Our plants join chips to copper lead frames with fine gold wire, and hand-loaded machines no longer keep up.
Please design an automatic gold wire bonder that works through magazines of strips unattended. We will take 400 a year.

1. Strips are 20 to 80 mm wide, 110 to 230 mm long and 0.1 to 0.3 mm thick.
2. Magazines are 90 mm wide, 150 to 240 mm long and up to 140 mm high, with slots 15 to 130 mm above the foot. Loaded, they weigh up to 2 kg. At each end one must wait while another is in use, and finished ones must come out at the front.
3. Wire is 20 to 30 µm, on two-inch spools (bore 48.8 mm, 28 mm wide). The bonding tool is 1.588 mm in diameter and 11.1 mm long.
4. Our qualified bond needs 150 to 300 °C, up to 1 N and 120 kHz ultrasound.
5. With the strip at rest, the machine must bond anywhere in a field 45 mm along the strip by 50 mm across.
6. A 2 mm wire may take 80 ms. Bonds must land within 5 µm, even where chips sit off their places, and a missed bond must be noticed.
7. The operator must be able to see the bond site in stereo.
8. The machine must fit a bay 1.2 m square, doors shut, and be at most 1.8 m high as delivered and 550 kg. The strip must run 950 to 1,200 mm above the floor.
9. It stands in a clean room. Services come from overhead: 100 V on a 15 A circuit, 1.2 kW on average; air at 0.5 MPa; vacuum.
10. Loss of power or air must not drop a magazine or leave the tool on the work. An emergency stop must be in reach at each magazine position.
11. Factory cost should be about €35,000.

---

## What 80 ms leaves for the move

One wire takes two bonds, a loop and a tear-off, so I allow about 16 ms for the 2 mm move itself. Accelerating for half of it and braking for the other half needs 4 × 0.002 / 0.016² = 31 m/s². I design the table for 30 m/s². The other loads are small: two stacked magazines weigh 4 kg, or 39 N.

## Mechanics above, electronics below

The electronics fill two racks 604 mm wide. Beside the mechanics they would take the machine from 1,080 to nearly 1,700 mm wide, against a 1,200 mm bay. They go underneath, in a cabinet welded mainly from 60 x 40 x 4 mm steel tube under a 16 mm plate. This also puts the strip at 1,090 mm. The racks slide out at the rear. Castors move the machine, and levelling feet then lift their wheels 3 mm off the floor.

## One casting between tool and heater

Bond accuracy depends on everything between the tool and the heater. One grey-iron casting carries both the table, at 960 mm, and the strip handling, on a step at 878 mm. In solid iron this envelope would weigh about 330 kg, more than half the allowance. I make it a ribbed box open below, with walls of mostly 14 mm and ribs that are 18 mm thick at the top.

## The head moves and the strip stays

Moving the strip under a fixed head would mean accelerating the rails, heaters and clamp as well. So the head rides on a two-axis table with crossed-roller guides. Its travel is 72 mm along the strip and 70 mm across. A camera 13 mm beside the tool finds each chip, which leaves a shared field of 72 − 13 = 59 mm by 70 mm.

A ball screw of 4 mm lead would have to reach about 3,700 rev/min and stop again within 16 ms, for every wire. I use flat moving coils between magnets instead. Each gives 200 turns × 0.7 T × 2 × 0.085 m = 24 N/A, so 82 N at 3.4 A and 360 N at the 15 A peak. That moves up to 12 kg at 30 m/s².

The upper axis could carry its own magnets, but even a set only as wide as the coil weighs about 16 kg with its yokes and would need 480 N. They stand on the casting instead, and are wide enough for the coil to slide across them. The coil frames are glass laminate, in which the magnets raise no eddy currents.

## A tool that rocks without friction

A vertical slide would add rolling friction to a bond force of 1 N or less. The tool sits on a rocker 115 mm from a pivot of four crossed spring leaves. The pivot is level with the strip, so the tool meets the work moving vertically. A swing of 4.5° lifts it 9 mm. Each leaf is 0.3 mm thick with 12 mm free, so it sees 193,000 × 0.3 × 0.0785 / (2 × 12) = 190 MPa. Hard 301 strip bears roughly 400 MPa in endless bending, a third of its tensile strength.

A voice coil drives the rocker with an estimated 0.6 N m. A spring on the rocker's tail pushes with about 5 N at 30 mm from the pivot, so that the tool lifts when the coil is dead. The coil still has (0.6 − 0.16) / 0.115 = 3.8 N at the tool.

The ultrasonic horn is titanium, driven by four piezo rings and held by flanges. The wire clamp is shut by a spring and opened by a piezo actuator. It stands on mica, so a test current through the wire shows whether a bond has stuck.

## Holding a hot strip flat

One camshaft raises the heater 3.3 mm and lowers a window clamp. Two air cylinders would be cheaper, but they only know their end stops. The heater cam stops up to 0.3 mm short of its top, so the motor's step count sets the bond height. The window clamp hangs on two necks 0.6 mm thick and levels itself on the strip.

Two 100 W cartridges heat the bond site, and one more heats the strip before it and one after it. An 80 mm copper strip grows 80 × 17e-6 × 280 = 0.38 mm at 300 °C. The rails leave 0.3 mm a side.

## From magazine to magazine

Both rails move, so the strip's middle stays under the head. Two claws on one beam grip the strip's long edge and travel 106 mm. Their nearest grips are 86 mm apart, so a 110 mm strip is always handed over.

Each elevator travels 235 mm and lowers its finished magazine onto a deck, where an air cylinder pushes it forward. A ball screw can be driven backwards by its load, so the elevator motors have power-off brakes. The waiting magazine is pressed against its guide by an 80 N spring and released by air. With a combined friction of 0.5 at its two faces that holds 40 N, against 20 N for one magazine.

## What the cost aim decides

Only the table gets linear motors. Both rails, the feed and both elevators share one drive: a 10 x 4 mm ball screw, a NEMA 17 stepper, and the same housing, bearings and coupling. At 300 N the screw needs about 0.21 N m, and the motor holds 0.4.

At 400 machines a year a casting pattern pays, but press tools and moulds do not. The base is sand-cast with 1° draft and 4 mm of machining stock, stress-relieved, then milled. Covers are 1.5 mm steel, laser-cut or punched, folded and powder-coated. Table slides and elevator columns are 6061 aluminium, milled and anodised. The strip rails are hardened and ground tool steel, because strip edges rub in them.

Linear guides, ball screws, stepper motors, cylinders, sensors, camera, microscope, power supplies and the computer are bought.

## Order of assembly

The cabinet is welded and put on its feet, and the casting is bolted on. Then come the strip handling, the table with its motors, and the head, which is built on a bench. Elevators, wire feed and magazine guides follow, then racks and door, and last the console, covers and microscope. The monitor travels lying on the roof.

## Check against the brief

1. Strips: met. The rails set from 20 to 82 mm, the claws suit 110 mm, 230 mm fits the 336 mm between the magazines, and the groove is 0.5 mm high.
2. Magazines: met in size, but missed where a second one is set on the waiting one. The grip on one rests on an assumed friction and is to be tested. The guides set from 147 to 265 mm and leave 91 mm for the width, and the way out is 196 mm high. Only one magazine should wait; two of 2 kg would use up the spring's grip. Since a second can be set on top, the spring must press with 2 × 39 / 0.5 = 156 N, which takes a larger cylinder and a firmer clamp on the outer guide, whose thumb screw holds only about 180 N. Both have to be worked out. At 0.5 MPa the present cylinder, of 20 mm bore with an 8 mm rod, draws back with only 0.5 × 0.785 × (20² − 8²) = 132 N. The thumb screw presses on the rail with about 1,500 N, 37 mm from the middle of the guide's block, which levers on the block with 56 N m, about the static limit for a block of this size; the firmer clamp must take that load off it, say by gripping the rail from both sides. Another magazine width needs other arms.
3. Spool and tool: met. The holder is 48.7 mm for the 48.8 mm bore, and the horn's bore 1.6 mm for the 1.588 mm tool. Feeding of 20 to 30 µm wire is to be tested.
4. Heat, force and ultrasound: to be tested. The horn must be tuned on the bench.
5. Field: met in reach, 59 x 70 mm for the 45 x 50 mm asked. The window clamp's openings span 52 x 57 mm, but its 2.6 mm ribs must lie between the chips, so heater plate and window clamp are changed for each device and strip width.
6. Speed: missed in long runs of short wires, and otherwise to be tested, as are accuracy and missed-bond detection. The arm, 45 mm of aluminium and 70 mm of titanium, grows about 1.7 µm per kelvin, so the computer looks at the first bond of every strip through the camera and corrects the offset by what it finds. Long runs of short wires must also keep the table's coils within their continuous 82 N. Each wire takes two moves of 16 ms, one to its second bond and one to the start of the next wire. The lower axis moves about 8.5 kg, which takes 8.5 × 30 × √(32 / 80) = 161 N; the upper one moves about 5 kg, which takes 95 N. Both coils need more copper or better cooling for that, at some cost in mass or heat: the lower one gives off (161 / 82)² = 3.9 times its continuous heat, the upper one 1.3 times. How to carry that off has to be worked out and tried. The lower coil then takes 161 / 24 = 6.7 A continuously, which a 6 A amplifier can't give, so the amplifiers are bought for 8 A.
7. Stereo view: given by a microscope on a swing arm, but still to be tested through a guard, and the guard itself is missed. It looks in through the open front of the bond site, so hot parts stay within reach. A hinged clear guard must close that front, and opening it must stop the table and the spark. Its sight line, its swing beside the microscope and its switch have to be worked out; the stop chain won't do for the switch, as it cuts the heaters too. Wire is still threaded hot, with tweezers, so a hot-surface warning lies on the tool plate in front of the heaters.
8. Size: met, against 1,200 mm each way and 1,800 mm in height. The machine is 1,080 mm wide, about 1,100 with the magazine guides fully out; 990 mm deep, about 1,020 with the microscope pulled forward; and 1,590 mm high as delivered. Strip height is met at 1,090 mm, between 950 and 1,200 mm. Mass is estimated at 450 kg of the 550 kg allowed, to be weighed.
9. Overhead services: met. Mains cord, air hose and vacuum hose leave through the roof. Average power is estimated at 1,000 W, to be tested. The supplies, heaters, computer and monitor add up to 1,420 W before losses, so while the table runs, the heater controller never switches on the bond site's 200 W together with the other two heaters. That leaves 1,220 W of the circuit's 100 × 15 = 1,500 W, and the supplies' losses have to be worked out against the rest; whether half the heaters' power holds 300 °C is to be tested. Particle release in the clean room is to be tested.
10. Emergency stops: met in reach, one at each deck, but missed where a contact welds. Behaviour on loss of power or air is to be tested. At full lift the bent leaves take up about 0.11 of the spring's 0.13 N m, so a dead head may stop short of the top. If it does, it needs a stronger spring, at the cost of some of the coil's 3.8 N. A single contactor cuts the power, so a welded contact would defeat it. A second must be wired in series, with restart blocked unless both have opened. Room for it has to be found, as the rail is full, and a start circuit worked out that checks both contactors and still holds them in.
11. Cost: not costed, so not shown. Made parts, bought parts and assembly hours must be priced against the €35,000 before release. The shared drives, the stepper axes and the lack of press tools and moulds serve it.

The model below still lacks the guard, the second contactor, the stronger press spring with its firmer clamp, and the better coils. All four must be in it before release.

design.py (build123d, millimetres) builds the pieces and their assembly, and ends with product, the parts list, where each made piece names the folder of its shop programs. Its other words: bodies: what moves as one, the first standing still; joins: how the copies of a body hold; joints: a tree, each at 0 in the pose drawn; stops: copies that meet at the end of a range; couples: gears, screws, belts and cables; followers: pushed along until they touch; springs: their two ends; cables: drawn only; order: each copy with the way it comes from, and how far; show: about six seconds of the product at work; yearly: how many are made in a year; spec: the ratings, loads, sizes and flows of such a product; drives: what moves each axis; tools: tool points with their payload; harnesses: wires and cables with their ends, holds and runs, cut to length. Part 1 of 9:

FILE: design.py
"""Automatic gold wire ball bonder. x points to the operator, y along the strip from loader to unloader, z up.

Each module has a datum (MACHINE, TABLE, HEAD, BOND, LIFTS, PANEL, SCOPE). A piece that is used once has that datum as its origin;
a repeated or bought piece has one of its own. fix() states a screwed joint once, and drill() cuts its holes in each piece.
"""
import math
from collections import namedtuple
from functools import cache
from itertools import product as combinations_of

from build123d import *


# ---------------------------------------------------------------- main sizes
CAB_X, CAB_Y, CAB_BOTTOM, CAB_TOP = 350, 356, 100, 756  # cabinet: half depth, half width, heights
CASE_REAR, CASE_FRONT, CASE_Y, CASE_BOTTOM, CASE_TOP = -353, 118, 373, 760, 1406  # upper housing
SHEET, CHASSIS, STAY_T = 1.5, 2, 4  # covers; racks; stays and lugs that are tapped M4
BOND_X, STRIP_Z = 195, 1090  # the middle of the bond site, on the strip's underside
STRIP_W, STRIP_MIN, STRIP_T = 80, 20, 0.2  # the rails stand at the widest strip
TABLE_X, BASE_TOP, BASE_STEP = -45, 960, 878  # the table's middle; seats of table and indexer
ARM = 115  # from the head's pivot to the capillary
LIFT_Y = 262  # the middle of each magazine bay

UP, DOWN, FRONT, REAR, RIGHT, LEFT = (0, 0, 1), (0, 0, -1), (1, 0, 0), (-1, 0, 0), (0, 1, 0), (0, -1, 0)
SIDES = (-1, 1)  # loader, unloader
CUT = Mode.SUBTRACT
MACHINE = Location()
TABLE = Pos(TABLE_X, 0, BASE_TOP)
HEAD = Pos(BOND_X - ARM, 0, STRIP_Z)
BOND = Pos(BOND_X, 0, STRIP_Z)
LIFTS = [Pos(0, s * LIFT_Y, 0) for s in SIDES]


# ---------------------------------------------------------------- features
def both(half, middle=0):
    return (middle - half, middle + half)


def row(count, pitch, middle=0):
    return tuple(middle + (k - (count - 1) / 2) * pitch for k in range(count))


def grid(*coordinates):
    """All points with these coordinates; each is a number or several."""
    return list(combinations_of(*(c if isinstance(c, (tuple, list)) else (c,) for c in coordinates)))


def facing(point, way, x=None):
    """A place at the point, with its z along the way."""
    return Location(Plane(origin=point, x_dir=x, z_dir=way))


def plan_of(places):
    return [(place.position.X, place.position.Y) for place in places]


def block(x, y, z, mode=Mode.ADD):
    with Locations((sum(x) / 2, sum(y) / 2, sum(z) / 2)):
        Box(abs(x[1] - x[0]), abs(y[1] - y[0]), abs(z[1] - z[0]), mode=mode)


def stretch(sketch, axis, span, mode=Mode.ADD):
    """Extrudes a sketch over a span of the axis. Its coordinates are (y, z) along x, (x, z) along y, (x, y) along z."""
    low, high = sorted(span)
    plane, way = {"x": (Plane.YZ.offset(low), FRONT), "y": (Plane.XZ.offset(-low), RIGHT), "z": (Plane.XY.offset(low), UP)}[axis]
    extrude(plane * sketch, amount=high - low, dir=way, mode=mode)


def outline(points):
    """A polygon; a point's third number rounds that corner."""
    with BuildSketch() as s:
        with BuildLine():
            Polyline(*(p[:2] for p in points), close=True)
        make_face()
        for u, v, radius in (p for p in points if len(p) == 3):
            fillet(s.vertices().sort_by_distance((u, v, 0))[0], radius)
    return s.sketch


def prism(axis, span, points, mode=Mode.ADD):
    stretch(outline(points), axis, span, mode)


def mirrored(side, middle=0):
    """The corners of an outline that is symmetric about a line along its first coordinate."""
    return [(u, middle + s * v, *radius) for s in (1, -1) for u, v, *radius in side[::s]]


def pattern(sketch, places):
    return Sketch([Pos(*place) * sketch.face() for place in places])


def rod(axis, span, d, at=((0, 0),), mode=Mode.ADD):
    with BuildSketch() as s:
        Circle(d / 2)
    stretch(pattern(s.sketch, at), axis, span, mode)


def slab(axis, span, u, v, radius, mode=Mode.ADD):
    """A rectangle with round corners, or with round ends where the radius is half its width."""
    long, wide = abs(u[1] - u[0]), abs(v[1] - v[0])
    with BuildSketch() as s:
        with Locations((sum(u) / 2, sum(v) / 2)):
            if 2 * radius < min(long, wide):
                RectangleRounded(long, wide, radius)
            else:
                SlotOverall(max(long, wide), min(long, wide), rotation=0 if long > wide else 90)
    stretch(s.sketch, axis, span, mode)


def hexagon(span, flats, mode=Mode.ADD):
    with BuildSketch() as s:
        RegularPolygon(flats / 2, 6, major_radius=False)
    stretch(s.sketch, "z", span, mode)


def turned(profile, place=MACHINE, mode=Mode.ADD):
    """Revolves (radius, height) points about the z axis of the place."""
    revolve(place * (Plane.XZ * outline(profile)), Axis.Z.located(place), mode=mode)


def drilled(place, d, depth):
    """A hole along the z axis of the place that ends in the drill's point."""
    turned([(0, 0), (d / 2, 0), (d / 2, depth), (0, depth + 0.3 * d)], place, CUT)


def beside(line, gap):
    """The line that runs a gap to the left of this one."""
    ways = [(Vector(b) - Vector(a)).normalized() for a, b in zip(line, line[1:])]
    normals = [Vector(-w.Y, w.X) for w in ways]
    shifts = [(a + b) * (gap / (1 + a.dot(b))) for a, b in zip([normals[0], *normals], [*normals, normals[-1]])]
    return [(p[0] + s.X, p[1] + s.Y) for p, s in zip(line, shifts)]


def folded(axis, span, line, thickness):
    """Bent sheet with one face on the line and its thickness to the left (negative: right). The inside radius is one thickness."""
    near, far, t = list(line), beside(line, thickness), abs(thickness)
    for k in range(1, len(line) - 1):
        outside = (Vector(line[k]) - Vector(line[k - 1])).cross(Vector(line[k + 1]) - Vector(line[k])).Z * thickness > 0
        near[k], far[k] = (*near[k], 2 * t if outside else t), (*far[k], t if outside else 2 * t)
    prism(axis, span, near + far[::-1])


def other_hand():
    mirror(about=Plane.XZ, mode=Mode.REPLACE)


# ---------------------------------------------------------------- screwed joints
# Set screws, pivot screws, stop pins and all screws of table, head, indexer and elevators go in with threadlocker
# thread: pitch, clearance hole, cap head, counterbore, hexagon key
METRIC = {1.6: (0.35, 1.8, 3, 3.5, 1.5), 2: (0.4, 2.4, 3.8, 4.4, 1.5), 2.5: (0.45, 2.9, 4.5, 5, 2), 3: (0.5, 3.4, 5.5, 6, 2.5), 4: (0.7, 4.5, 7, 7.5, 3),
          5: (0.8, 5.5, 8.5, 9.5, 4), 6: (1, 6.6, 10, 11, 5), 8: (1.25, 9, 13, 14, 6), 12: (1.75, 13.5, 18, 20, 10)}
PAN_HEADS = {3: (5.6, 2.4), 4: (8, 3.1), 5: (9.5, 3.7)}
STANDARDS = {"Cap": "ISO4762", "Pan": "ISO7045", "Set": "ISO4026"}
KEYHOLE_D, KEYHOLE_DROP = 10, 9
Fix = namedtuple("Fix", "piece kind d length into via places sunk keyhole")
FIXES = []


def fix(piece, screw, into, way, points, frames=(MACHINE,), via=(), sunk=0, keyhole=False):
    """Screws through the piece (and those named in via) into the tapped one. The points lie under the heads, which look along the way;
    sunk is the counterbore's depth. A piece that is tapped itself takes its screws through via. There is one frame for each copy of the piece."""
    kind, size = screw.split(" M")
    d, length = map(float, size.split("x"))
    FIXES.append(Fix(piece, kind, d, length, into, via, [[f * facing(p, way) for p in points] if f is not None else [] for f in frames], sunk, keyhole))


def only(side, frame=MACHINE):
    """Frames for a joint that only the copy on that side has."""
    return [frame if s == side else None for s in SIDES]


def drill(part, name, frames=(MACHINE,)):
    """Cuts the clearance holes, counterbores, keyholes and tapped holes of the piece whose copies stand at the frames."""
    room, cutters = part.part.bounding_box(), {}
    for f in (f for f in FIXES if name in (f.piece, f.into, *f.via)):
        pitch, clearance, _, counterbore, _ = METRIC[f.d]
        for frame, place in combinations_of(frames, sum(f.places, [])):
            seat = Plane(frame.inverse() * place)
            depth = f.length + (f.d / 3 if f.kind == "Set" else 3 * pitch)
            if name == f.into and f.kind != "Set" and not part.part.is_inside(seat.offset(-depth - 4 * pitch).origin):
                depth += 4 * pitch  # no thin floor: the hole runs through
            tools = [Solid.make_cylinder((f.d if name == f.into else clearance) / 2, depth + (f.sunk if f.kind == "Set" else 0), seat.offset(-depth))]
            if f.sunk and f.kind == "Cap" and name == (f.via[0] if f.piece == f.into else f.piece):
                tools.append(Solid.make_cylinder(counterbore / 2, f.sunk, seat))
            if f.keyhole and name == f.piece:
                eye = Plane(seat.offset(-depth).origin - Vector(0, 0, KEYHOLE_DROP), x_dir=UP, z_dir=seat.z_dir)
                tools += [Solid.make_cylinder(KEYHOLE_D / 2, depth, eye), eye * Pos(0, -clearance / 2) * Solid.make_box(KEYHOLE_DROP, clearance, depth)]
            reach = tools[0].bounding_box()
            if all(a < d and c < b for a, b, c, d in zip(reach.min, reach.max, room.min, room.max)):
                cutters[tuple(round(v, 2) for v in (*seat.origin, *seat.z_dir))] = tools
    add(sum(cutters.values(), []), mode=CUT)


def taps(d, points, way, depth, male=False):
    """Threads, each from its mouth along the way."""
    pitch = METRIC[d][0] if d in METRIC else {18: 2.5, 20: 2.5}[d]
    return [{"male": male, "d": d, "pitch": pitch, "from": list(p), "to": list(Vector(p) + Vector(way) * depth)} for p in points]


def tap(threads):
    ends = [(t["d"], Vector(*t["from"]), Vector(*t["to"])) for t in threads]
    add([Solid.make_cylinder(d / 2, (b - a).length, Plane(a, z_dir=b - a)) for d, a, b in ends], mode=CUT)


def screw_name(f):
    return f"{f.kind} screw M{f.d:g}x{f.length:g}"


@cache
def make_screw(kind, d, length):
    _, _, head, _, key = METRIC[d]
    shank = [(0, -length), (0.4 * d, -length), (d / 2, 0.1 * d - length), (d / 2, 0)]
    with BuildPart() as p:
        if kind == "Cap":
            turned([*shank, (head / 2, 0), (head / 2, 0.9 * d), (head / 2 - 0.1 * d, d), (0, d)])
            hexagon((0.45 * d, d), key, CUT)
        elif kind == "Pan":
            head, high = PAN_HEADS[d]
            turned([*shank, (head / 2, 0), (head / 2, 0.45 * high), (0.3 * head, high), (0, high)])
            block(both(0.5 * d), both(0.1 * d), (0.4 * high, high), CUT)
            block(both(0.1 * d), both(0.5 * d), (0.4 * high, high), CUT)
        else:
            turned([*shank, (0, 0)])
            hexagon((-d / 2, 0), d / 2, CUT)
    return p.part


def screws_named(name):
    return [place * make_screw(f.kind, f.d, f.length) for f in FIXES if screw_name(f) == name for place in sum(f.places, [])]


@cache
def make_dowel(d, length):
    with BuildPart() as p:
        rod("z", (0, length), d)
        chamfer(p.edges().filter_by(GeomType.CIRCLE), d / 10)
    return p.part


@cache
def make_ring(bore, outside, width):
    with BuildPart() as p:
        rod("z", (0, width), outside)
        rod("z", (0, width), bore, mode=CUT)
    return p.part


@cache
def make_tile(long, wide, thick):
    with BuildPart() as p:
        block(both(long / 2), both(wide / 2), (0, thick))
    return p.part


# ---------------------------------------------------------------- punched forms and edge guards
COLLAR_H, TIE_BRIDGE = {3: 1.3, 4: 1.5}, (30, 5, 4)  # a collar's height by its thread; a bridge's length, width and height
LINING, LIP = 1.5, 2  # a grommet's wall in its hole, and how far its lips reach over the edge
FAR_FACES = {}  # for each piece with drawn collars, the faces on which they stand


def collar_places(name):
    """Thread and place of a collar for each screw that holds in the piece."""
    seats = [(f.d, Plane(place)) for f in FIXES if f.into == name for place in sum(f.places, [])]
    return [(d, facing(seat.origin.project_to_plane(face), face.z_dir)) for d, seat in seats for face in map(Plane, FAR_FACES[name]) if seat.z_dir.dot(face.z_dir) < -0.999]


def collars(name, thickness):
    add([Solid.make_cylinder((d + thickness) / 2, COLLAR_H[d], Plane(place)) for d, place in collar_places(name)])


def tie_bridges(places, thickness):
    long, wide, high = TIE_BRIDGE
    top = [(-long / 2, 0), (high - long / 2 - 0.5, high), (long / 2 - high + 0.5, high), (long / 2, 0)]
    under = [(x - math.copysign(0.3 * thickness, x), z - thickness) for x, z in top]
    for place in places:
        extrude(place * (Plane.XZ * outline(top)), amount=wide / 2, both=True)
        extrude(place * (Plane.XZ * outline(under)), amount=wide / 2, both=True, mode=CUT)


@cache
def make_grommet(hole, panel):
    bore, seat, rim = hole / 2 - LINING, hole / 2, hole / 2 + LIP
    with BuildPart() as p:
        turned([(bore, -panel - LINING), (rim - 1, -panel - LINING), (rim, -panel), (seat, -panel), (seat, 0), (rim, 0), (rim - 1, LINING), (bore, LINING)])
    return p.part


def opening(place, size):
    """Cuts a round-cornered way of this length, width and radius through the chassis under the place."""
    with BuildSketch() as s:
        RectangleRounded(*size)
    extrude(place * s.sketch, amount=-CHASSIS, mode=CUT)


def make_edging(long, wide, radius):
    """Channel strip round such a way."""
    with BuildPart() as p:
        for span, over, mode in (((0, LINING), LIP, Mode.ADD), ((-CHASSIS, 0), 0, Mode.ADD), ((-CHASSIS - LINING, -CHASSIS), LIP, Mode.ADD), ((-CHASSIS - LINING, LINING), -LINING, CUT)):
            slab("z", span, both(long / 2 + over), both(wide / 2 + over), radius + over, mode)
    return p.part


# ---------------------------------------------------------------- cabinet
POST_X, POST_Y, TUBE_WALL, TUBE_R = 60, 40, 4, 6
PLATE_T, SHELF_T = 16, 3
FRAME_TOP = CAB_TOP - PLATE_T
BAY_X, BAY_Y = CAB_X - POST_X, CAB_Y - POST_Y  # half the openings between the posts
SILL, MID_RAIL = 50, 30
FLOOR_Z, SHELF_Z = CAB_BOTTOM + SILL, 447
RUNNER_W, RUNNER_T, RUNNER_Y = 20, 3, (-287, 304)  # the racks slide on them, with their screws' tips clear of the shelves
RUNNERS = [Pos(0, y, z + SHELF_T) for z in (FLOOR_Z, SHELF_Z) for y in RUNNER_Y]
PAD_X, PAD_Y, PAD_T, PAD_AT = 100, 172, 22, (293, 267)
PAD_Z = CAB_BOTTOM - PAD_T
FOOT_AT, FOOT_D, FOOT_STEM = (320, 331), 58, 20
CASTOR_AT, CASTOR_HOLES, WHEEL_D, WHEEL_TRAIL = (293, 250), 28, 58, 24
WHEEL_AXLE = (WHEEL_TRAIL, 3 + WHEEL_D / 2 - PAD_Z)  # the feet lift the wheels 3 off the floor
CORNERS = grid(SIDES, SIDES)

REAR_POSTS, FRONT_POSTS = ([Pos(e * (CAB_X - POST_X / 2), s * (CAB_Y - POST_Y / 2), CAB_BOTTOM) for s in SIDES] for e in SIDES)
SIDE_RAILS = [facing((-BAY_X, s * (CAB_Y - POST_Y / 2), z), FRONT, UP) for z in (CAB_BOTTOM + POST_X / 2, FRAME_TOP - POST_X / 2) for s in SIDES]
TOP_RAILS = [facing((e * (CAB_X - POST_X / 2), -BAY_Y, FRAME_TOP - POST_Y / 2), RIGHT, FRONT) for e in SIDES]
MID_RAILS = [facing((e * (CAB_X - POST_X / 2), -BAY_Y, SHELF_Z - MID_RAIL / 2), RIGHT, FRONT) for e in SIDES]
SILLS = [facing((e * (CAB_X - SILL / 2), -BAY_Y, CAB_BOTTOM + SILL / 2), RIGHT, FRONT) for e in SIDES]
PADS = [facing((e * PAD_AT[0], s * PAD_AT[1], PAD_Z + PAD_T / 2), (0, 0, e * s), (e, 0, 0)) for e, s in CORNERS]
FEET = [Pos(e * FOOT_AT[0], s * FOOT_AT[1], 0) for e, s in CORNERS]
CASTORS = [Pos(e * CASTOR_AT[0], s * CASTOR_AT[1], PAD_Z) * Rot(0, 0, swivel) for (e, s), swivel in zip(CORNERS, (180, 90, 180, 180))]
FOOT_THREAD = taps(FOOT_STEM, [(0, 0, 40)], UP, 80, male=True)
PAD_TAP = taps(FOOT_STEM, [(FOOT_AT[0] - PAD_AT[0], FOOT_AT[1] - PAD_AT[1], -PAD_T / 2)], UP, PAD_T)

PANEL_X, PANEL_Z, PANEL_SCREWS = 312, (132, 708), ((-300, 300), (193, 695))
EARTH_STUDS = {-1: (-203, 202), 1: (-241, 186)}
DOOR_X, DOOR_Y, DOOR_Z, DOOR_PEAK = (354, 392), 352, (145, 703), 752
DOOR_PIVOT, DOOR_LUG_Z = (378, -340), 688
WASHER_T, DOOR_LUG_T, PIVOT_T, PIN_D, PIN_L, PIN_SCREW = 1.6, 8, 5, 6, 17, 8
PIVOTS = [Pos(*DOOR_PIVOT, DOOR_Z[0] - WASHER_T), Pos(*DOOR_PIVOT, DOOR_LUG_Z + DOOR_LUG_T + 0.5) * Rot(180, 0, 0)]
DOOR_LUGS = [Pos(*DOOR_PIVOT, z) for z in (DOOR_Z[0] + 2 * SHEET, DOOR_LUG_Z)]
DOOR_PINS = [DOOR_LUGS[0] * Pos(0, 0, DOOR_LUG_T), DOOR_LUGS[1] * Rot(180, 0, 0)]
PIN_THREAD = taps(PIN_SCREW, [(0, 0, 0)], DOWN, DOOR_LUG_T, male=True)
EARTH_TAPS, RING_T = (-85, 250), 0.8  # along the side rails; a ring terminal lies under each earth screw and nut
FRAME_EARTHS = [facing((x, s * (CAB_Y - POST_Y / 2), CAB_BOTTOM + POST_X * (way == UP)), way, FRONT) for x, s, way in ((EARTH_TAPS[0], -1, DOWN), (EARTH_TAPS[0], 1, UP), (EARTH_TAPS[1], -1, UP))]
CONSOLE_WAY = ((190, 260), (151, 169))
DRIVE_WINDOW = [(74, 484), (230, 484), (230, 538), (184, 538), (184, 570), (74, 570)]
POWER_BUTTONS = [(208, 602), (208, 562), (125, 624)]  # on, off, reset
BUTTON_HOLE = 22.5  # for 22 mm push buttons, IEC 60947-5-1
CATCH = Pos(CAB_X, CAB_Y - POST_Y / 2, 430)

fix("Castor", "Cap M6x16", "Foot pad", DOWN, grid(both(CASTOR_HOLES), both(CASTOR_HOLES), -3), CASTORS)
for side, hand in zip(SIDES, ("Left", "Right")):
    for post, x in zip(("rear post", "front post"), PANEL_SCREWS[0]):
        fix(f"{hand} panel", "Pan M4x8", f"{hand} {post}", (0, side, 0), grid(x, side * (CAB_Y + SHEET), PANEL_SCREWS[1]), keyhole=side < 0)
fix("Door catch", "Cap M4x10", "Right front post", FRONT, grid(3, 0, both(28)), [CATCH])


def box_tube(wide, high, length):
    slab("z", (0, length), both(wide / 2), both(high / 2), TUBE_R)
    slab("z", (0, length), both(wide / 2 - TUBE_WALL), both(high / 2 - TUBE_WALL), TUBE_R - TUBE_WALL, CUT)


def cabinet_post(name, place):
    with BuildPart() as p:
        box_tube(POST_X, POST_Y, FRAME_TOP - CAB_BOTTOM)
        drill(p, name, [place])
    return p.part


def make_left_rear_post():
    return cabinet_post("Left rear post", REAR_POSTS[0])


def make_right_rear_post():
    return cabinet_post("Right rear post", REAR_POSTS[1])


def make_left_front_post():
    return cabinet_post("Left front post", FRONT_POSTS[0])


def make_right_front_post():
    return cabinet_post("Right front post", FRONT_POSTS[1])


def vented_rail(wide, high, length):
    with BuildPart() as p:
        box_tube(wide, high, length)
        rod("y", both(high / 2), 4, [(0, length / 2)], CUT)  # lets the air out in welding
    return p.part


def make_side_rail():
    with BuildPart() as p:
        box_tube(POST_X, POST_Y, 2 * BAY_X)
        rod("x", both(POST_X / 2), 4, [(0, BAY_X + EARTH_TAPS[0])], CUT)  # M4 for earth leads; they also let the air out in welding
        rod("x", (0, POST_X / 2), 4, [(0, BAY_X + EARTH_TAPS[1])], CUT)
    return p.part


def make_top_rail():
    return vented_rail(POST_X, POST_Y, 2 * BAY_Y)


def make_middle_rail():
    return vented_rail(POST_X, MID_RAIL, 2 * BAY_Y)


def make_sill():
    return vented_rail(SILL, SILL, 2 * BAY_Y)


def make_top_plate():
    with BuildPart() as p:
        slab("z", (FRAME_TOP, CAB_TOP), both(CAB_X), both(CAB_Y), TUBE_R)
        for s in SIDES:
            slab("z", (FRAME_TOP, CAB_TOP), (-240, -140), (s * 240, s * 305), 20, CUT)  # cable ways
        slab("z", (FRAME_TOP, CAB_TOP), *CONSOLE_WAY, 9, CUT)
        drill(p, "Top plate")
    return p.part


def shelf():
    block(both(CAB_X), both(BAY_Y - 1), (0, SHELF_T))
    slab("z", (0, SHELF_T), (-230, 305), (RUNNER_Y[0] + RUNNER_W / 2, RUNNER_Y[1] - RUNNER_W / 2), 20, CUT)  # for air and cables


def make_shelf():
    with BuildPart() as p:
        shelf()
    return p.part


def make_floor():
    with BuildPart() as p:
        shelf()
        slab("z", (0, SHELF_T), (-302, -200), (62, 268), 4, CUT)  # air comes in behind the lower rack
        slab("z", (0, SHELF_T), (-215, -145), (-CAB_Y, RUNNER_Y[0] - RUNNER_W / 2), 6, CUT)  # for the left panel's earth lead
    return p.part


def make_runner():
    return make_tile(2 * CAB_X - 20, RUNNER_W, RUNNER_T)


def make_foot_pad():
    with BuildPart() as p:
        Box(PAD_X, PAD_Y, PAD_T)
        tap(PAD_TAP)
        drill(p, "Foot pad", PADS)
    return p.part


def make_foot_disc():
    with BuildPart() as p:
        turned([(0, 0), (FOOT_D / 2, 0, 2), (FOOT_D / 2, 13, 5), (16, 19), (16, 23), (0, 23)])
    return p.part


def make_foot_stem():
    with BuildPart() as p:
        hexagon((23, 40), 30)
        rod("z", (40, 120), FOOT_STEM)
    return p.part


@cache
def make_nut(d, flats, high):
    with BuildPart() as p:
        hexagon((0, high), flats)
        rod("z", (0, high), d, mode=CUT)
    return p.part


def make_castor():
    x, z = WHEEL_AXLE
    with BuildPart() as p:
        slab("z", (-3, 0), both(36), both(36), 7)
        rod("z", (-12, -3), 56)
        prism("y", both(21), [(-26, -12), (30, -12), (x + 16, z - 12, 10), (x - 24, z - 12, 14)])
        block((-30, 50), both(18), (z - 15, -15), CUT)
        rod("y", both(22.5), 10, [WHEEL_AXLE])
        drill(p, "Castor", CASTORS)
    return p.part


def make_castor_wheel():
    with BuildPart() as p:
        rod("y", both(17.5), WHEEL_D, [WHEEL_AXLE])
        fillet(p.edges().filter_by(GeomType.CIRCLE), 4)
        rod("y", both(17.5), 10, [WHEEL_AXLE], CUT)
    return p.part


def side_panel(name, side):
    with BuildPart() as p:
        skin = (side * CAB_Y, side * (CAB_Y + SHEET))
        slab("y", skin, both(PANEL_X), PANEL_Z, 8)
        rod("y", skin, METRIC[4][1], [EARTH_STUDS[side]], CUT)
        drill(p, name)
    return p.part


def make_left_panel():
    return side_panel("Left panel", -1)


def make_right_panel():
    return side_panel("Right panel", 1)


EARTH_SCREWS = [facing((x, s * (CAB_Y + SHEET), z), (0, s, 0)) for s, (x, z) in EARTH_STUDS.items()]


def door_gussets():
    """Two tabs that fold down from the sloped top and close its ends."""
    (back, face), top = DOOR_X, DOOR_Z[1]
    slope = Vector(back + 2 - face, 0, DOOR_PEAK - top)
    with BuildPart() as channel:
        folded("z", (4, 56), [(-40, -DOOR_Y), (0, -DOOR_Y), (0, DOOR_Y), (-40, DOOR_Y)], SHEET)
    with BuildPart() as p:
        add(facing((face, 0, top), slope, Vector(RIGHT).cross(slope)) * channel.part)
        block((back + 2, face), both(DOOR_Y), (top + 0.5, DOOR_PEAK), Mode.INTERSECT)
    return p.part


def make_door():
    (back, face), (bottom, top), bend, gussets = DOOR_X, DOOR_Z, 2 * SHEET, door_gussets()
    with BuildPart() as p:
        folded("y", both(DOOR_Y - bend), [(back, bottom), (face, bottom), (face, top), (back + 2, DOOR_PEAK)], SHEET)
        folded("z", (bottom + bend + 1, DOOR_LUG_Z + DOOR_LUG_T), [(back, -DOOR_Y), (face, -DOOR_Y), (face, DOOR_Y), (back, DOOR_Y)], SHEET)
        block((back, face - 2 * bend), (DOOR_Y - SHEET, DOOR_Y), (DOOR_LUG_Z, top))  # on the other side the pivot bracket fills this gap
        add(gussets)
        prism("x", (face - SHEET, face), DRIVE_WINDOW, CUT)
        rod("x", (face - SHEET, face), 36, POWER_BUTTONS, CUT)
        rod("z", (bottom, bottom + SHEET), PIN_D + 1, [DOOR_PIVOT], CUT)
        rod("z", (bottom, bottom + SHEET), 4, plan_of(STUDS[3:]), CUT)
    return p.part


def make_door_lug():
    with BuildPart() as p:
        block((-10, DOOR_X[1] - SHEET - DOOR_PIVOT[0]), (-8, 15), (0, DOOR_LUG_T))
        rod("z", (0, DOOR_LUG_T), PIN_SCREW, mode=CUT)
    return p.part


def make_door_pin():
    with BuildPart() as p:
        turned([(0, -PIN_L), (PIN_D / 2 - 0.5, -PIN_L), (PIN_D / 2, 0.5 - PIN_L), (PIN_D / 2, -DOOR_LUG_T), (PIN_SCREW / 2, -DOOR_LUG_T), (PIN_SCREW / 2, 0), (0, 0)])
        hexagon((0, 5.3), 13)
    return p.part


def make_pivot_bracket():
    with BuildPart() as p:
        prism("z", (-PIVOT_T, 0), [(CAB_X - DOOR_PIVOT[0], -8), (8, -8, 7), (8, 8, 7), (CAB_X - DOOR_PIVOT[0], 8)])
        rod("z", (-PIVOT_T, 0), PIN_D + 0.2, mode=CUT)
    return p.part


def make_door_catch():
    with BuildPart() as p:
        block((0, 3), both(8), both(35))
        block((3, DOOR_X[1] - SHEET - CAB_X), both(8), both(20))
        drill(p, "Door catch", [CATCH])
    return p.part


# ---------------------------------------------------------------- racks
RACK_Y, RACK_FRONT = (-291, 313), 370
UPPER_Z, UPPER_REAR, UPPER_EARS = (SHELF_Z + SHELF_T + RUNNER_T, 657), -250, (467, 667)
LOWER_Z, LOWER_REAR, LOWER_EARS = (FLOOR_Z + SHELF_T + RUNNER_T, 400), -240, (167, 400)
UPPER_FLOOR, LOWER_FLOOR = UPPER_Z[0] + CHASSIS, LOWER_Z[0] + CHASSIS
EAR_SCREW_Y, EAR_EDGE = 327, 335
FAN, FAN_DEEP, FAN_HOLES, FAN_Y, FAN_Z = 120, 38, 52.5, (70, 200), 563
GRILLE_R, GRILLE_SLOT, GRILLE_ROWS, GUARD_WIRE = FAN / 2 - 3, 8, row(9, 12), 1.6
FAN_SCREWS = grid(both(FAN_HOLES), both(FAN_HOLES), FAN_DEEP + GUARD_WIRE)
REAR_FANS = [facing((UPPER_REAR, y, FAN_Z), REAR, UP) for y in FAN_Y]
FANS = [*REAR_FANS, facing((-15, -392, 985), LEFT, UP)]  # the third cools the X motor
REGULATORS = [Pos(LOWER_REAR, y, 300) for y in (107, 6)]
VACUUM_FILTER, BREAKERS, INLET = (Pos(LOWER_REAR, y, z) for y, z in ((-61, 310), (-142, 250), (-243, 222)))
HOSE_SLOT_Z = 200
AIR_INLETS = [facing((LOWER_REAR, y, 330), REAR) for y in (-177, -218)]
BUTTONS = [facing((RACK_FRONT, y, z), FRONT, UP) for y, z in POWER_BUTTONS]
COMPUTER = Pos(205, 160, UPPER_FLOOR)
# sockets in the computer's left side: place along it, height, width and height of the mouth
COMPUTER_SIDE, COMPUTER_PORTS = -120, {"mains": (-130, 140, 26, 18), "outlet": (-130, 105, 26, 18), "video": (-88, 105, 32, 16), "drives": (-88, 140, 14, 14),
                                       "serial": (-45, 105, 32, 16), "camera": (-45, 145, 17, 9), "keypad": (10, 145, 17, 9), "trackball": (35, 145, 17, 9)}
# bought units in the racks: length, width, height and places
TO_DUCT = Rot(0, 0, 180)
UNITS = {"Servo amplifier": ((170, 55, 150), [Pos(-115, y, UPPER_FLOOR) for y in (70, 135, 200)]),
         "Stepper driver": ((170, 45, 120), [Pos(-115, y, UPPER_FLOOR) for y in (-55, 5)]),
         "Motor supply": ((165, 100, 82), [Pos(200, 190, LOWER_FLOOR) * TO_DUCT]),
         "Control supply": ((165, 62, 82), [Pos(200, 85, LOWER_FLOOR) * TO_DUCT]),
         "Heater controller": ((160, 90, 100), [Pos(200, -20, LOWER_FLOOR) * TO_DUCT]),
         "Noise filter": ((80, 60, 45), [Pos(-105, -245, LOWER_FLOOR)]),
         "Valve manifold": ((140, 84, 55), [Pos(-90, 40, LOWER_FLOOR)])}
TERMINALS = {"Servo amplifier": 4, "Stepper driver": 4, "Motor supply": 6, "Control supply": 6, "Heater controller": 6, "Noise filter": 3, "Valve manifold": 10}
TERMINAL_STEP, TERMINAL_PITCH = (16, 18), 8
# the lower rack's 35 mm rail with contactor and terminal strips, its duct, and the way up to the lacing bar
DIN_X, DIN_Y, DIN_W, DIN_H = 160, (-280, -85), 35, 7.5
CONTACTOR_SIZE, STRIP_SIZE = (80, 45, 85), (66, 26, 40)
CONTACTOR_ENTRIES = grid(both(26), row(5, TERMINAL_PITCH))  # three poles, the holding contact and the coil
STRIP_ENTRIES = grid(row(6, TERMINAL_PITCH), row(3, TERMINAL_PITCH))  # three bars of six entries
CONTACTOR, *TERMINAL_STRIPS = (Pos(DIN_X, y, LOWER_FLOOR + DIN_H) for y in (-240, *row(4, 28, -158)))
DUCT_X, DUCT_Y, DUCT_W, DUCT_H, DUCT_PITCH, DUCT_BEAD = 25, (-275, 220), 60, 40, 15, 0.5
DUCT_GAPS = {-1: (-245, -155, -80, -20), 1: (-245, -200, -155, -110, -20, 85, 190)}  # fingers broken out where branches leave
LOOM_HOLE, RISER, LACING_X, LACING_Z, LACING_T, LACING_PITCH = 44, Pos(-40, -115, UPPER_FLOOR), 25, 650, 3, 15
HOSE_WAYS = {"Tray": (Pos(-170, -185, UPPER_FLOOR), (80, 110, 15)),
             "Slot": (facing((LOWER_REAR, 17.5, HOSE_SLOT_Z), REAR, RIGHT), (175, 20, 8)),
             "Window": (facing((LOWER_REAR, -128, 329), REAR, RIGHT), (54, 54, 3))}
FAN_LEAD_HOLES = [facing((UPPER_REAR, y, 472), REAR) for y in (-269, 292)]
TRAY_BRIDGES = [Pos(-70, -155, LOWER_FLOOR), Pos(-160, -195, LOWER_FLOOR) * Rot(0, 0, 90)]
STUDS = [Pos(-205, -195, LOWER_Z[0]), Pos(300, -255, LOWER_Z[0]), Pos(-85, -125, UPPER_Z[0]), Pos(372, -270, DOOR_Z[0])]  # supply earth, bonding, upper rack, door
STUD_SEATS = [stud * Pos(0, 0, t) for stud, t in zip(STUDS, (CHASSIS, CHASSIS, CHASSIS, SHEET))]
EARTH_NUT, LOCK_WASHER = (4, 7, 3.2), (4.3, 8, 0.5)
PANEL_NUTS = [screw * facing((0, 0, -SHEET), DOWN) for screw in EARTH_SCREWS]  # they keep the screws tight when the leads come off
PANEL_SEATS = [nut * Pos(0, 0, EARTH_NUT[2]) for nut in PANEL_NUTS]
LOCK_WASHERS = [seat * Pos(0, 0, rings * RING_T) for seats, rings in ((PANEL_SEATS, 1), (STUD_SEATS[:2], 2), (STUD_SEATS[2:], 1)) for seat in seats]
# boards: length, width and place
BOARD_T, STANDOFF = 2, 10
BOARDS = {"Ultrasonic board": (160, 100, Pos(170, -60, UPPER_Z[0] + STANDOFF)), "Interface board": (220, 150, Pos(190, -200, UPPER_Z[0] + STANDOFF))}
BOARD_HOLES = {name: grid(row(2 + long // 200, (long - 10) / (1 + long // 200)), both(wide / 2 - 5)) for name, (long, wide, _) in BOARDS.items()}
STANDOFFS = [BOARDS[name][2] * Pos(*hole, -STANDOFF) for name, holes in BOARD_HOLES.items() for hole in holes]
# each board's sockets: reference, kind of plug, place, angle and the nets of its pins
Socket = namedtuple("Socket", "ref plug x y angle nets")
SOCKETS = {
    "Interface board": {
        "power": Socket("J1", "JST VH", -100, 50, 90, "24V GND"),
        "contactor": Socket("J2", "JST XH", -100, 26, 90, "CHAIN4 COIL COIL RETURN2"),
        "heaters": Socket("J3", "JST XH", -100, 4, 90, "BUS_A BUS_B GND"),
        "valves": Socket("J4", "JST XH", -100, -22, 90, "+24S VALVE1 VALVE2 VALVE3 VALVE4 VALVE5 VALVE6 AIR_OK VACUUM_OK GND"),
        "motor fan": Socket("J5", "JST XH", -100, -50, 90, "+24V GND"),
        "lift 1": Socket("J6", "JST XH", -76, -64, 0, "+24S BRAKE1 +24V HOME1 GND +24V MAGAZINE1 GND +24V STRIP1 GND"),
        "deck 1": Socket("J7", "JST XH", -44, -64, 0, "+24V CHAIN1 GND RETURN1 +24V FULL1 GND EJECTED1 RETURNED1 GND"),
        "pusher": Socket("J8", "JST XH", -18, -64, 0, "PUSHED PUSHER_BACK GND"),
        "feed box": Socket("J9", "JST XH", 28, -64, 0, "+24V SLACK GND TENSION GND TENSION_LAMP +24V COUNT +24V LAMP"),
        "ring lamp": Socket("J10", "JST XH", 58, -64, 0, "LAMP RING_LAMP"),
        "lift 2": Socket("J11", "JST XH", -76, 64, 0, "+24S BRAKE2 +24V HOME2 GND +24V MAGAZINE2 GND +24V STRIP2 GND"),
        "deck 2": Socket("J12", "JST XH", -44, 64, 0, "CHAIN1 CHAIN2 RETURN1 RETURN2 +24V FULL2 GND EJECTED2 RETURNED2 GND"),
        "rack fans": Socket("J13", "JST XH", -18, 64, 0, "+24V GND +24V GND"),
        "indexer": Socket("J14", "JST XH", 22.5, 64, 0, "+24V CAM_HOME GND +24V FRONT_HOME GND +24V REAR_HOME GND +24V FEED_HOME GND"),
        "claws": Socket("J15", "JST XH", 48, 64, 0, "+24S CLAWS"),
        "tower": Socket("J16", "JST XH", 64, 64, 0, "+24V RED AMBER GREEN"),
        "bus": Socket("J17", "JST XH", 86, 64, 0, "BUS_A BUS_B GND"),
        "buttons": Socket("J18", "JST XH", 100, 30, 90, "CHAIN3 CHAIN4 CHAIN4 COIL COIL GND RESET GND"),
        "door": Socket("J19", "JST XH", 100, 0, 90, "CHAIN2 CHAIN3")},
    "Ultrasonic board": {
        "power": Socket("J1", "JST VH", -71, -26, 90, "24V_SAFE GND"),
        "computer": Socket("J2", "JST XH", -46, 42, 0, "BUS_A BUS_B GND BOND CLAMP FIRE"),
        "bus": Socket("J3", "JST XH", -22, 42, 0, "BUS_A BUS_B GND"),
        "transducer": Socket("J4", "JST XH", 72, 26, 90, "PIEZO PIEZO_RETURN GND"),
        "clamp": Socket("J5", "JST XH", 72, -28, 90, "CLAMP_DRIVE GND"),
        "spark": Socket("J6", "JST XH", -71, 20, 90, "+24V GND SPARK BALL_MADE STUCK")}}
FAR_FACES |= {"Upper tray": [facing((0, 0, UPPER_Z[0]), DOWN)], "Lower tray": [facing((0, 0, LOWER_Z[0]), DOWN)],
              "Fan panel": [facing((UPPER_REAR + CHASSIS, 0, 0), FRONT)], "Service panel": [facing((LOWER_REAR + CHASSIS, 0, 0), FRONT)],
              "Button panel": [facing((0, y - 2 * s * CHASSIS, 0), (0, -s, 0)) for s, y in zip(SIDES, RACK_Y)]}

for level, (low, high) in (("Upper", UPPER_EARS), ("Lower", LOWER_EARS)):
    for side, hand in zip(SIDES, ("left", "right")):
        fix(f"{level} {hand} ear", "Pan M4x8", f"{hand.title()} rear post", REAR, grid(-CAB_X - CHASSIS, side * EAR_SCREW_Y, (low + 14, high - 11)))
for side, y in zip(SIDES, RACK_Y):
    fix("Button panel", "Pan M3x6", "Button panel", (0, side, 0), grid(RACK_FRONT - 13, y, (480, 630)), via=["Upper tray"])
fix("Fan guard", "Pan M4x45", "Fan panel", UP, FAN_SCREWS, REAR_FANS)
fix("Regulator", "Pan M4x8", "Service panel", REAR, grid(-2, both(29), 32), REGULATORS)
fix("Vacuum filter", "Pan M3x6", "Service panel", REAR, grid(-2, both(16), 0), [VACUUM_FILTER])
fix("Breakers", "Pan M3x6", "Breakers", REAR, grid(0, both(17), both(30)), [BREAKERS], via=["Service panel"])
fix("Mains inlet", "Pan M3x6", "Service panel", REAR, grid(-3, both(16), both(16)), [INLET])
fix("Computer", "Pan M4x6", "Upper tray", UP, grid((-130, 75), both(128), 2), [COMPUTER])
for unit, ((long, wide, _), places) in UNITS.items():
    fix(unit, "Pan M4x6", "Upper tray" if places[0].position.Z > SHELF_Z else "Lower tray", UP, grid(both(long / 2 + 7), 0, 2), places)
for board, (_, _, place) in BOARDS.items():
    fix(board, "Pan M3x6", "Standoff", UP, [(*hole, BOARD_T) for hole in BOARD_HOLES[board]], [place])
fix("Mounting rail", "Pan M4x5", "Lower tray", UP, grid(DIN_X, (DIN_Y[0] + 9, DIN_Y[1] - 9), LOWER_FLOOR + 1))
fix("Duct", "Pan M4x6", "Lower tray", UP, grid(DUCT_X - 18, row(3, 220, sum(DUCT_Y) / 2), LOWER_FLOOR + 2))
for side, y in zip(SIDES, RACK_Y):
    fix("Lacing bar", "Pan M3x6", "Lacing bar", (0, side, 0), grid(both(8, LACING_X), y, LACING_Z - 16), via=["Upper tray"])
BREAKER_TAPS = taps(3, grid(CHASSIS, both(17), both(30)), FRONT, 6)
BREAKER_DEEP, BREAKER_ENTRIES = 55, grid(row(4, 17), both(24))  # load below, line above


def rack_tray(x, z):
    folded("x", x, [(RACK_Y[0], z[1]), (RACK_Y[0], z[0]), (RACK_Y[1], z[0]), (RACK_Y[1], z[1])], CHASSIS)


def rack_end(x, inward, z):
    """An end wall with two flanges that lie inside the tray."""
    left, right = RACK_Y[0] + CHASSIS, RACK_Y[1] - CHASSIS
    folded("z", (z[0] + 2 * CHASSIS, z[1]), [(x + 22 * inward, right), (x, right), (x, left), (x + 22 * inward, left)], CHASSIS * inward)


def make_upper_tray():
    with BuildPart() as p:
        rack_tray((UPPER_REAR, RACK_FRONT), UPPER_Z)
        opening(*HOSE_WAYS["Tray"])
        for d, places in ((4.2, STANDOFFS), (4, STUDS[2:3]), (LOOM_HOLE, [RISER])):
            rod("z", (UPPER_Z[0], UPPER_FLOOR), d, plan_of(places), CUT)
        collars("Upper tray", CHASSIS)
        drill(p, "Upper tray")
    return p.part


def make_lower_tray():
    with BuildPart() as p:
        rack_tray((LOWER_REAR, CAB_X), LOWER_Z)
        rod("z", (LOWER_Z[0], LOWER_FLOOR), 4, plan_of(STUDS[:2]), CUT)
        tie_bridges(TRAY_BRIDGES, CHASSIS)
        collars("Lower tray", CHASSIS)
        drill(p, "Lower tray")
    return p.part


def grille(axis, wall, middle, height):
    for z in GRILLE_ROWS:  # keeps fingers and cables off a fan's blades
        slab(axis, wall, both(round(math.sqrt(GRILLE_R**2 - z**2)), middle), both(GRILLE_SLOT / 2, height + z), GRILLE_SLOT / 2, CUT)


def make_fan_panel():
    wall = (UPPER_REAR, UPPER_REAR + CHASSIS)
    with BuildPart() as p:
        rack_end(UPPER_REAR, 1, UPPER_Z)
        block(wall, (-246, 272), (UPPER_Z[1], 692))
        for y in FAN_Y:
            grille("x", wall, y, FAN_Z)
        rod("x", wall, 10, [(h.position.Y, h.position.Z) for h in FAN_LEAD_HOLES], CUT)
        rod("x", wall, 3.4, grid((-233, -182), row(3, 52.5, 558)), CUT)
        collars("Fan panel", CHASSIS)
        drill(p, "Fan panel")
    return p.part


def make_service_panel():
    wall = (LOWER_REAR, LOWER_REAR + CHASSIS)
    with BuildPart() as p:
        rack_end(LOWER_REAR, 1, LOWER_Z)
        opening(*HOSE_WAYS["Slot"])  # the hoses' way in
        block(wall, both(34, BREAKERS.position.Y), both(19, BREAKERS.position.Z), CUT)
        opening(*HOSE_WAYS["Window"])  # the supply lines come down inside from the roof
        rod("x", wall, 30, [(INLET.position.Y, INLET.position.Z)], CUT)
        rod("x", wall, 16.5, [(a.position.Y, a.position.Z) for a in AIR_INLETS], CUT)
        rod("x", wall, 21, [(-260, 330)], CUT)
        rod("x", wall, 6, [(-258, 294)], CUT)
        collars("Service panel", CHASSIS)
        drill(p, "Service panel")
    return p.part


def make_button_panel():
    wall = (RACK_FRONT - CHASSIS, RACK_FRONT)
    with BuildPart() as p:
        rack_end(RACK_FRONT, -1, UPPER_Z)
        prism("x", wall, DRIVE_WINDOW, CUT)
        rod("x", wall, BUTTON_HOLE, POWER_BUTTONS, CUT)
        collars("Button panel", CHASSIS)
        drill(p, "Button panel")
    return p.part


def rack_ear(name, side, rear, z):
    y = RACK_Y[side > 0]
    with BuildPart() as p:
        folded("z", z, [(rear + 50, y), (-CAB_X - CHASSIS, y), (-CAB_X - CHASSIS, side * EAR_EDGE)], -side * CHASSIS)
        drill(p, name)
    return p.part


def make_upper_left_ear():
    return rack_ear("Upper left ear", -1, UPPER_REAR, UPPER_EARS)


def make_upper_right_ear():
    return rack_ear("Upper right ear", 1, UPPER_REAR, UPPER_EARS)


def make_lower_left_ear():
    return rack_ear("Lower left ear", -1, LOWER_REAR, LOWER_EARS)


def make_lower_right_ear():
    return rack_ear("Lower right ear", 1, LOWER_REAR, LOWER_EARS)


def make_fan_case():
    with BuildPart() as p:
        slab("z", (0, FAN_DEEP), both(FAN / 2), both(FAN / 2), 6)
        rod("z", (0, FAN_DEEP), FAN - 4, mode=CUT)
        rod("z", (FAN_DEEP - 4, FAN_DEEP), 52)
        with Locations((0, 0, FAN_DEEP - 2)), PolarLocations(42, 4, 20):
            Box(36, 4, 4)
        rod("z", (8, FAN_DEEP), 8)
        rod("z", (0, FAN_DEEP), 4.5, grid(both(FAN_HOLES), both(FAN_HOLES)), CUT)
    return p.part


def make_fan_rotor():
    with BuildPart() as p:
        rod("z", (4, FAN_DEEP - 4.2), 50)
        with PolarLocations(39, 7), Locations(Pos(0, 0, 18) * Rot(40, 0, 0)):
            Box(32, 28, 1.5)
        rod("z", (7.8, FAN_DEEP), 8.1, mode=CUT)
    return p.part


def make_fan_guard():
    with BuildPart() as p:
        with BuildSketch():
            for r in (57, 51, 45, 39, 33):
                Circle(r)
                Circle(r - GUARD_WIRE, mode=CUT)
            Circle(26)
            for angle in (45, -45):
                Rectangle(148, 5, rotation=angle)
            with GridLocations(2 * FAN_HOLES, 2 * FAN_HOLES, 2, 2):
                Circle(4.5)
                Circle(2.25, mode=CUT)
        extrude(amount=GUARD_WIRE)
    return p.part


REGULATOR_AXIS, REGULATOR_PORT = -45, 35


def make_regulator():
    with BuildPart() as p:
        block((-2, 0), both(36), (10, 40))
        block((REGULATOR_AXIS, 0), both(20), (10, 18))
        slab("z", (-24, 18), both(20, REGULATOR_AXIS), both(20), 4)
        turned([(0, -98), (4, -98), (4, -88), (16, -84, 6), (16, -24), (0, -24)], Pos(REGULATOR_AXIS, 0, 0))
        rod("y", both(REGULATOR_PORT), 13, [(REGULATOR_AXIS, 8)])
        rod("z", (-14, 16), 14, grid(REGULATOR_AXIS, both(REGULATOR_PORT)))  # push-in elbows
        drill(p, "Regulator", REGULATORS)
    return p.part


def make_regulator_knob():
    with BuildPart() as p:
        turned([(0, 0), (19, 0), (19, 18), (24, 20), (24, 38), (16, 42), (15, 66, 3), (0, 66)])
    return p.part


def make_regulator_gauge():
    with BuildPart() as p:
        turned([(0, 0), (20, 0), (20, 22), (18, 22), (18, 20), (0, 20)])
        prism("z", (20, 21), [(-3, -1), (-1, -3), (11, 11)])
    return p.part


def make_vacuum_filter():
    with BuildPart() as p:
        block((-2, 0), both(21), both(6))
        block((-14, 0), both(6), both(6))
        turned([(0, -42), (6, -42), (6, -30), (10, -26), (10, 26), (6, 30), (6, 42), (0, 42)], Pos(-20, 0, 0))
        drill(p, "Vacuum filter", [VACUUM_FILTER])
    return p.part


def make_breakers():
    with BuildPart() as p:
        block((CHASSIS, BREAKER_DEEP), both(35), both(36))
        block((-3, CHASSIS), both(33.5), both(18.5))
        for y in both(17):
            prism("y", both(9, y), [(-3, -6), (-3, 8), (-14, 12), (-15, 7)])
        rod("x", (BREAKER_DEEP - 5, BREAKER_DEEP), 4, BREAKER_ENTRIES, CUT)
        tap(BREAKER_TAPS)
    return p.part

def make_mains_inlet():
    with BuildPart() as p:
        slab("x", (-3, 0), both(21), both(21), 6)
        turned([(0, -18), (14.5, -18), (14.5, 8), (18, 8), (18, 26), (14, 28), (14, 48), (10, 52), (10, 62), (0, 62)], facing((0, 0, 0), REAR))
        drill(p, "Mains inlet", [INLET])
    return p.part


def make_air_inlet():
    with BuildPart() as p:
        rod("z", (-20, 14), 16)
        hexagon((0, 5), 19)
        rod("z", (-20, 14), 6, mode=CUT)
    return p.part


def make_power_button():
    with BuildPart() as p:
        turned([(0, -40), (11, -40), (11, 0), (15, 0), (15, 14), (12, 14), (12, 12), (11, 12), (11, 16, 2), (0, 16)])
    return p.part


def make_computer():
    with BuildPart() as p:
        block(both(155), both(136), (0, 2))
        block(both(155), both(120), (2, 84))
        block((-155, 100), both(120), (84, 170))
        block((100, 178), (-82, 66), (33, 79))  # 5.25 inch bay
        block((100, 178), (-82, 20), (84, 111))  # 3.5 inch bay
        block((175, 178), (-76, 14), (98, 102), CUT)
        block((177, 178), (-74, 58), (54, 55), CUT)
        block((178, 180), (0, 12), (88, 93))
        block((178, 180), (44, 58), (40, 45))
        for x, z, wide, high in COMPUTER_PORTS.values():
            block(both(wide / 2, x), (COMPUTER_SIDE, COMPUTER_SIDE + 1), both(high / 2, z), CUT)
        drill(p, "Computer", [COMPUTER])
    return p.part


@cache
def make_unit(name):
    """A cased unit on two mounting lugs, with a step for its terminals; the filter has one at each end."""
    ((long, wide, high), places), (deep, drop), poles = UNITS[name], TERMINAL_STEP, row(TERMINALS[name], TERMINAL_PITCH)
    with BuildPart() as p:
        block(both(long / 2), both(wide / 2), (0, high))
        block(both(long / 2 + 14), both(wide / 2 - 5), (0, 2))
        for end in SIDES if name == "Noise filter" else (1,):
            face = end * (long / 2 - deep)
            block((face, end * long / 2), both(wide / 2 - 4), (high - drop, high), CUT)
            rod("x", (face, face - 5 * end), 4, grid(poles, high - drop / 2), CUT)
            rod("z", (high - 3, high), 5, grid(face - 4 * end, poles), CUT)
        drill(p, name, places)
    return p.part


def make_mounting_rail():
    """Top-hat rail EN 60715, 35 x 7.5."""
    half = [(13.5, 0), (13.5, DIN_H - 1), (DIN_W / 2, DIN_H - 1), (DIN_W / 2, DIN_H), (12.5, DIN_H), (12.5, 1)]
    with BuildPart() as p:
        prism("y", DIN_Y, [(DIN_X + s * x, LOWER_FLOOR + z) for s in SIDES for x, z in half[::s]])
        drill(p, "Mounting rail")
    return p.part


def rail_unit(size, entries):
    """A unit that snaps over the rail's lips, with spring terminals on top."""
    long, wide, high = size
    foot = [(DIN_W / 2 + 0.6, -4), (DIN_W / 2 - 0.6, -1), (DIN_W / 2, -1), (DIN_W / 2, 0)]
    with BuildPart() as p:
        block(both(long / 2), both(wide / 2), (-4, high))
        chamfer(p.edges().filter_by(Axis.Y).group_by(Axis.Z)[-1], 4)
        prism("y", both(wide / 2), [(s * x, z) for s in SIDES for x, z in foot[::s]], CUT)
        for x in both(DIN_W / 2 + 2):
            block(both(0.6, x), both(wide / 2), (-4, 12), CUT)
        for x in both(DIN_W / 2 - 0.5):
            block(both(0.5, x), both(wide / 2), (0, 12), CUT)
        rod("z", (high - 5, high), 4, entries, CUT)
    return p.part


def make_contactor():
    return rail_unit(CONTACTOR_SIZE, CONTACTOR_ENTRIES)


def make_terminal_strip():
    return rail_unit(STRIP_SIZE, STRIP_ENTRIES)


def make_earth_stud():
    with BuildPart() as p:
        turned([(0, 0), (2, 0), (2, 11.5), (1.5, 12), (0, 12)])
    return p.part


def make_duct():
    top, slots = LOWER_FLOOR + DUCT_H, range(DUCT_Y[0] + DUCT_PITCH, DUCT_Y[1], DUCT_PITCH)
    with BuildPart() as p:
        block(both(DUCT_W / 2, DUCT_X), DUCT_Y, (LOWER_FLOOR, top))
        block(both(DUCT_W / 2 + DUCT_BEAD, DUCT_X), DUCT_Y, (top - 1.5, top))
        block(both(DUCT_W / 2 - 2, DUCT_X), DUCT_Y, (LOWER_FLOOR + 2, top), CUT)
        with BuildSketch(Plane.XY.offset(top)):
            with Locations(*grid(both(DUCT_W / 2, DUCT_X), tuple(slots))):
                Rectangle(6, 6)
            with Locations(*((DUCT_X + s * DUCT_W / 2, y) for s in SIDES for y in DUCT_GAPS[s])):
                Rectangle(6, 2 * DUCT_PITCH)
        extrude(amount=6 - DUCT_H, mode=CUT)
        drill(p, "Duct")
    return p.part


def make_duct_lid():
    top = LOWER_FLOOR + DUCT_H
    with BuildPart() as p:
        block(both(DUCT_W / 2 + 1.5, DUCT_X), DUCT_Y, (top - 3, top + 1.5))
        block(both(DUCT_W / 2, DUCT_X), DUCT_Y, (top - 3, top), CUT)
        block(both(DUCT_W / 2 + DUCT_BEAD, DUCT_X), DUCT_Y, (top - 1.5, top), CUT)
    return p.part


def make_lacing_bar():
    left, right, drop = RACK_Y[0] + CHASSIS, RACK_Y[1] - CHASSIS, LACING_Z - 23
    with BuildPart() as p:
        folded("x", both(15, LACING_X), [(right, drop), (right, LACING_Z), (left, LACING_Z), (left, drop)], LACING_T)
        with BuildSketch(Plane.XY.offset(LACING_Z)):
            with Locations(*grid(LACING_X, row(38, LACING_PITCH, LACING_PITCH))):
                SlotOverall(14, 6)
        extrude(amount=-LACING_T, mode=CUT)
        drill(p, "Lacing bar")
    return p.part


def bare_board(name):
    long, wide, _ = BOARDS[name]
    with BuildPart() as p:
        block(both(long / 2), both(wide / 2), (0, BOARD_T))
        rod("z", (0, BOARD_T), 3.2, BOARD_HOLES[name], CUT)
    return p.part


def make_ultrasonic_board():
    return bare_board("Ultrasonic board")


def make_interface_board():
    return bare_board("Interface board")


# ---------------------------------------------------------------- cage and covers
BAR, SOLE_T = 20, 6  # the cage's square bar and flat soles
IN_REAR, IN_FRONT, IN_Y, IN_TOP = CASE_REAR + SHEET, CASE_FRONT - SHEET, CASE_Y - SHEET, CASE_TOP - SHEET
CAGE_X, CAGE_Y, CAGE_Z = (IN_REAR + BAR / 2, -137), IN_Y - BAR / 2, IN_TOP - BAR / 2  # the middles of the bars
CAGE_FOOT = CAB_TOP + SOLE_T
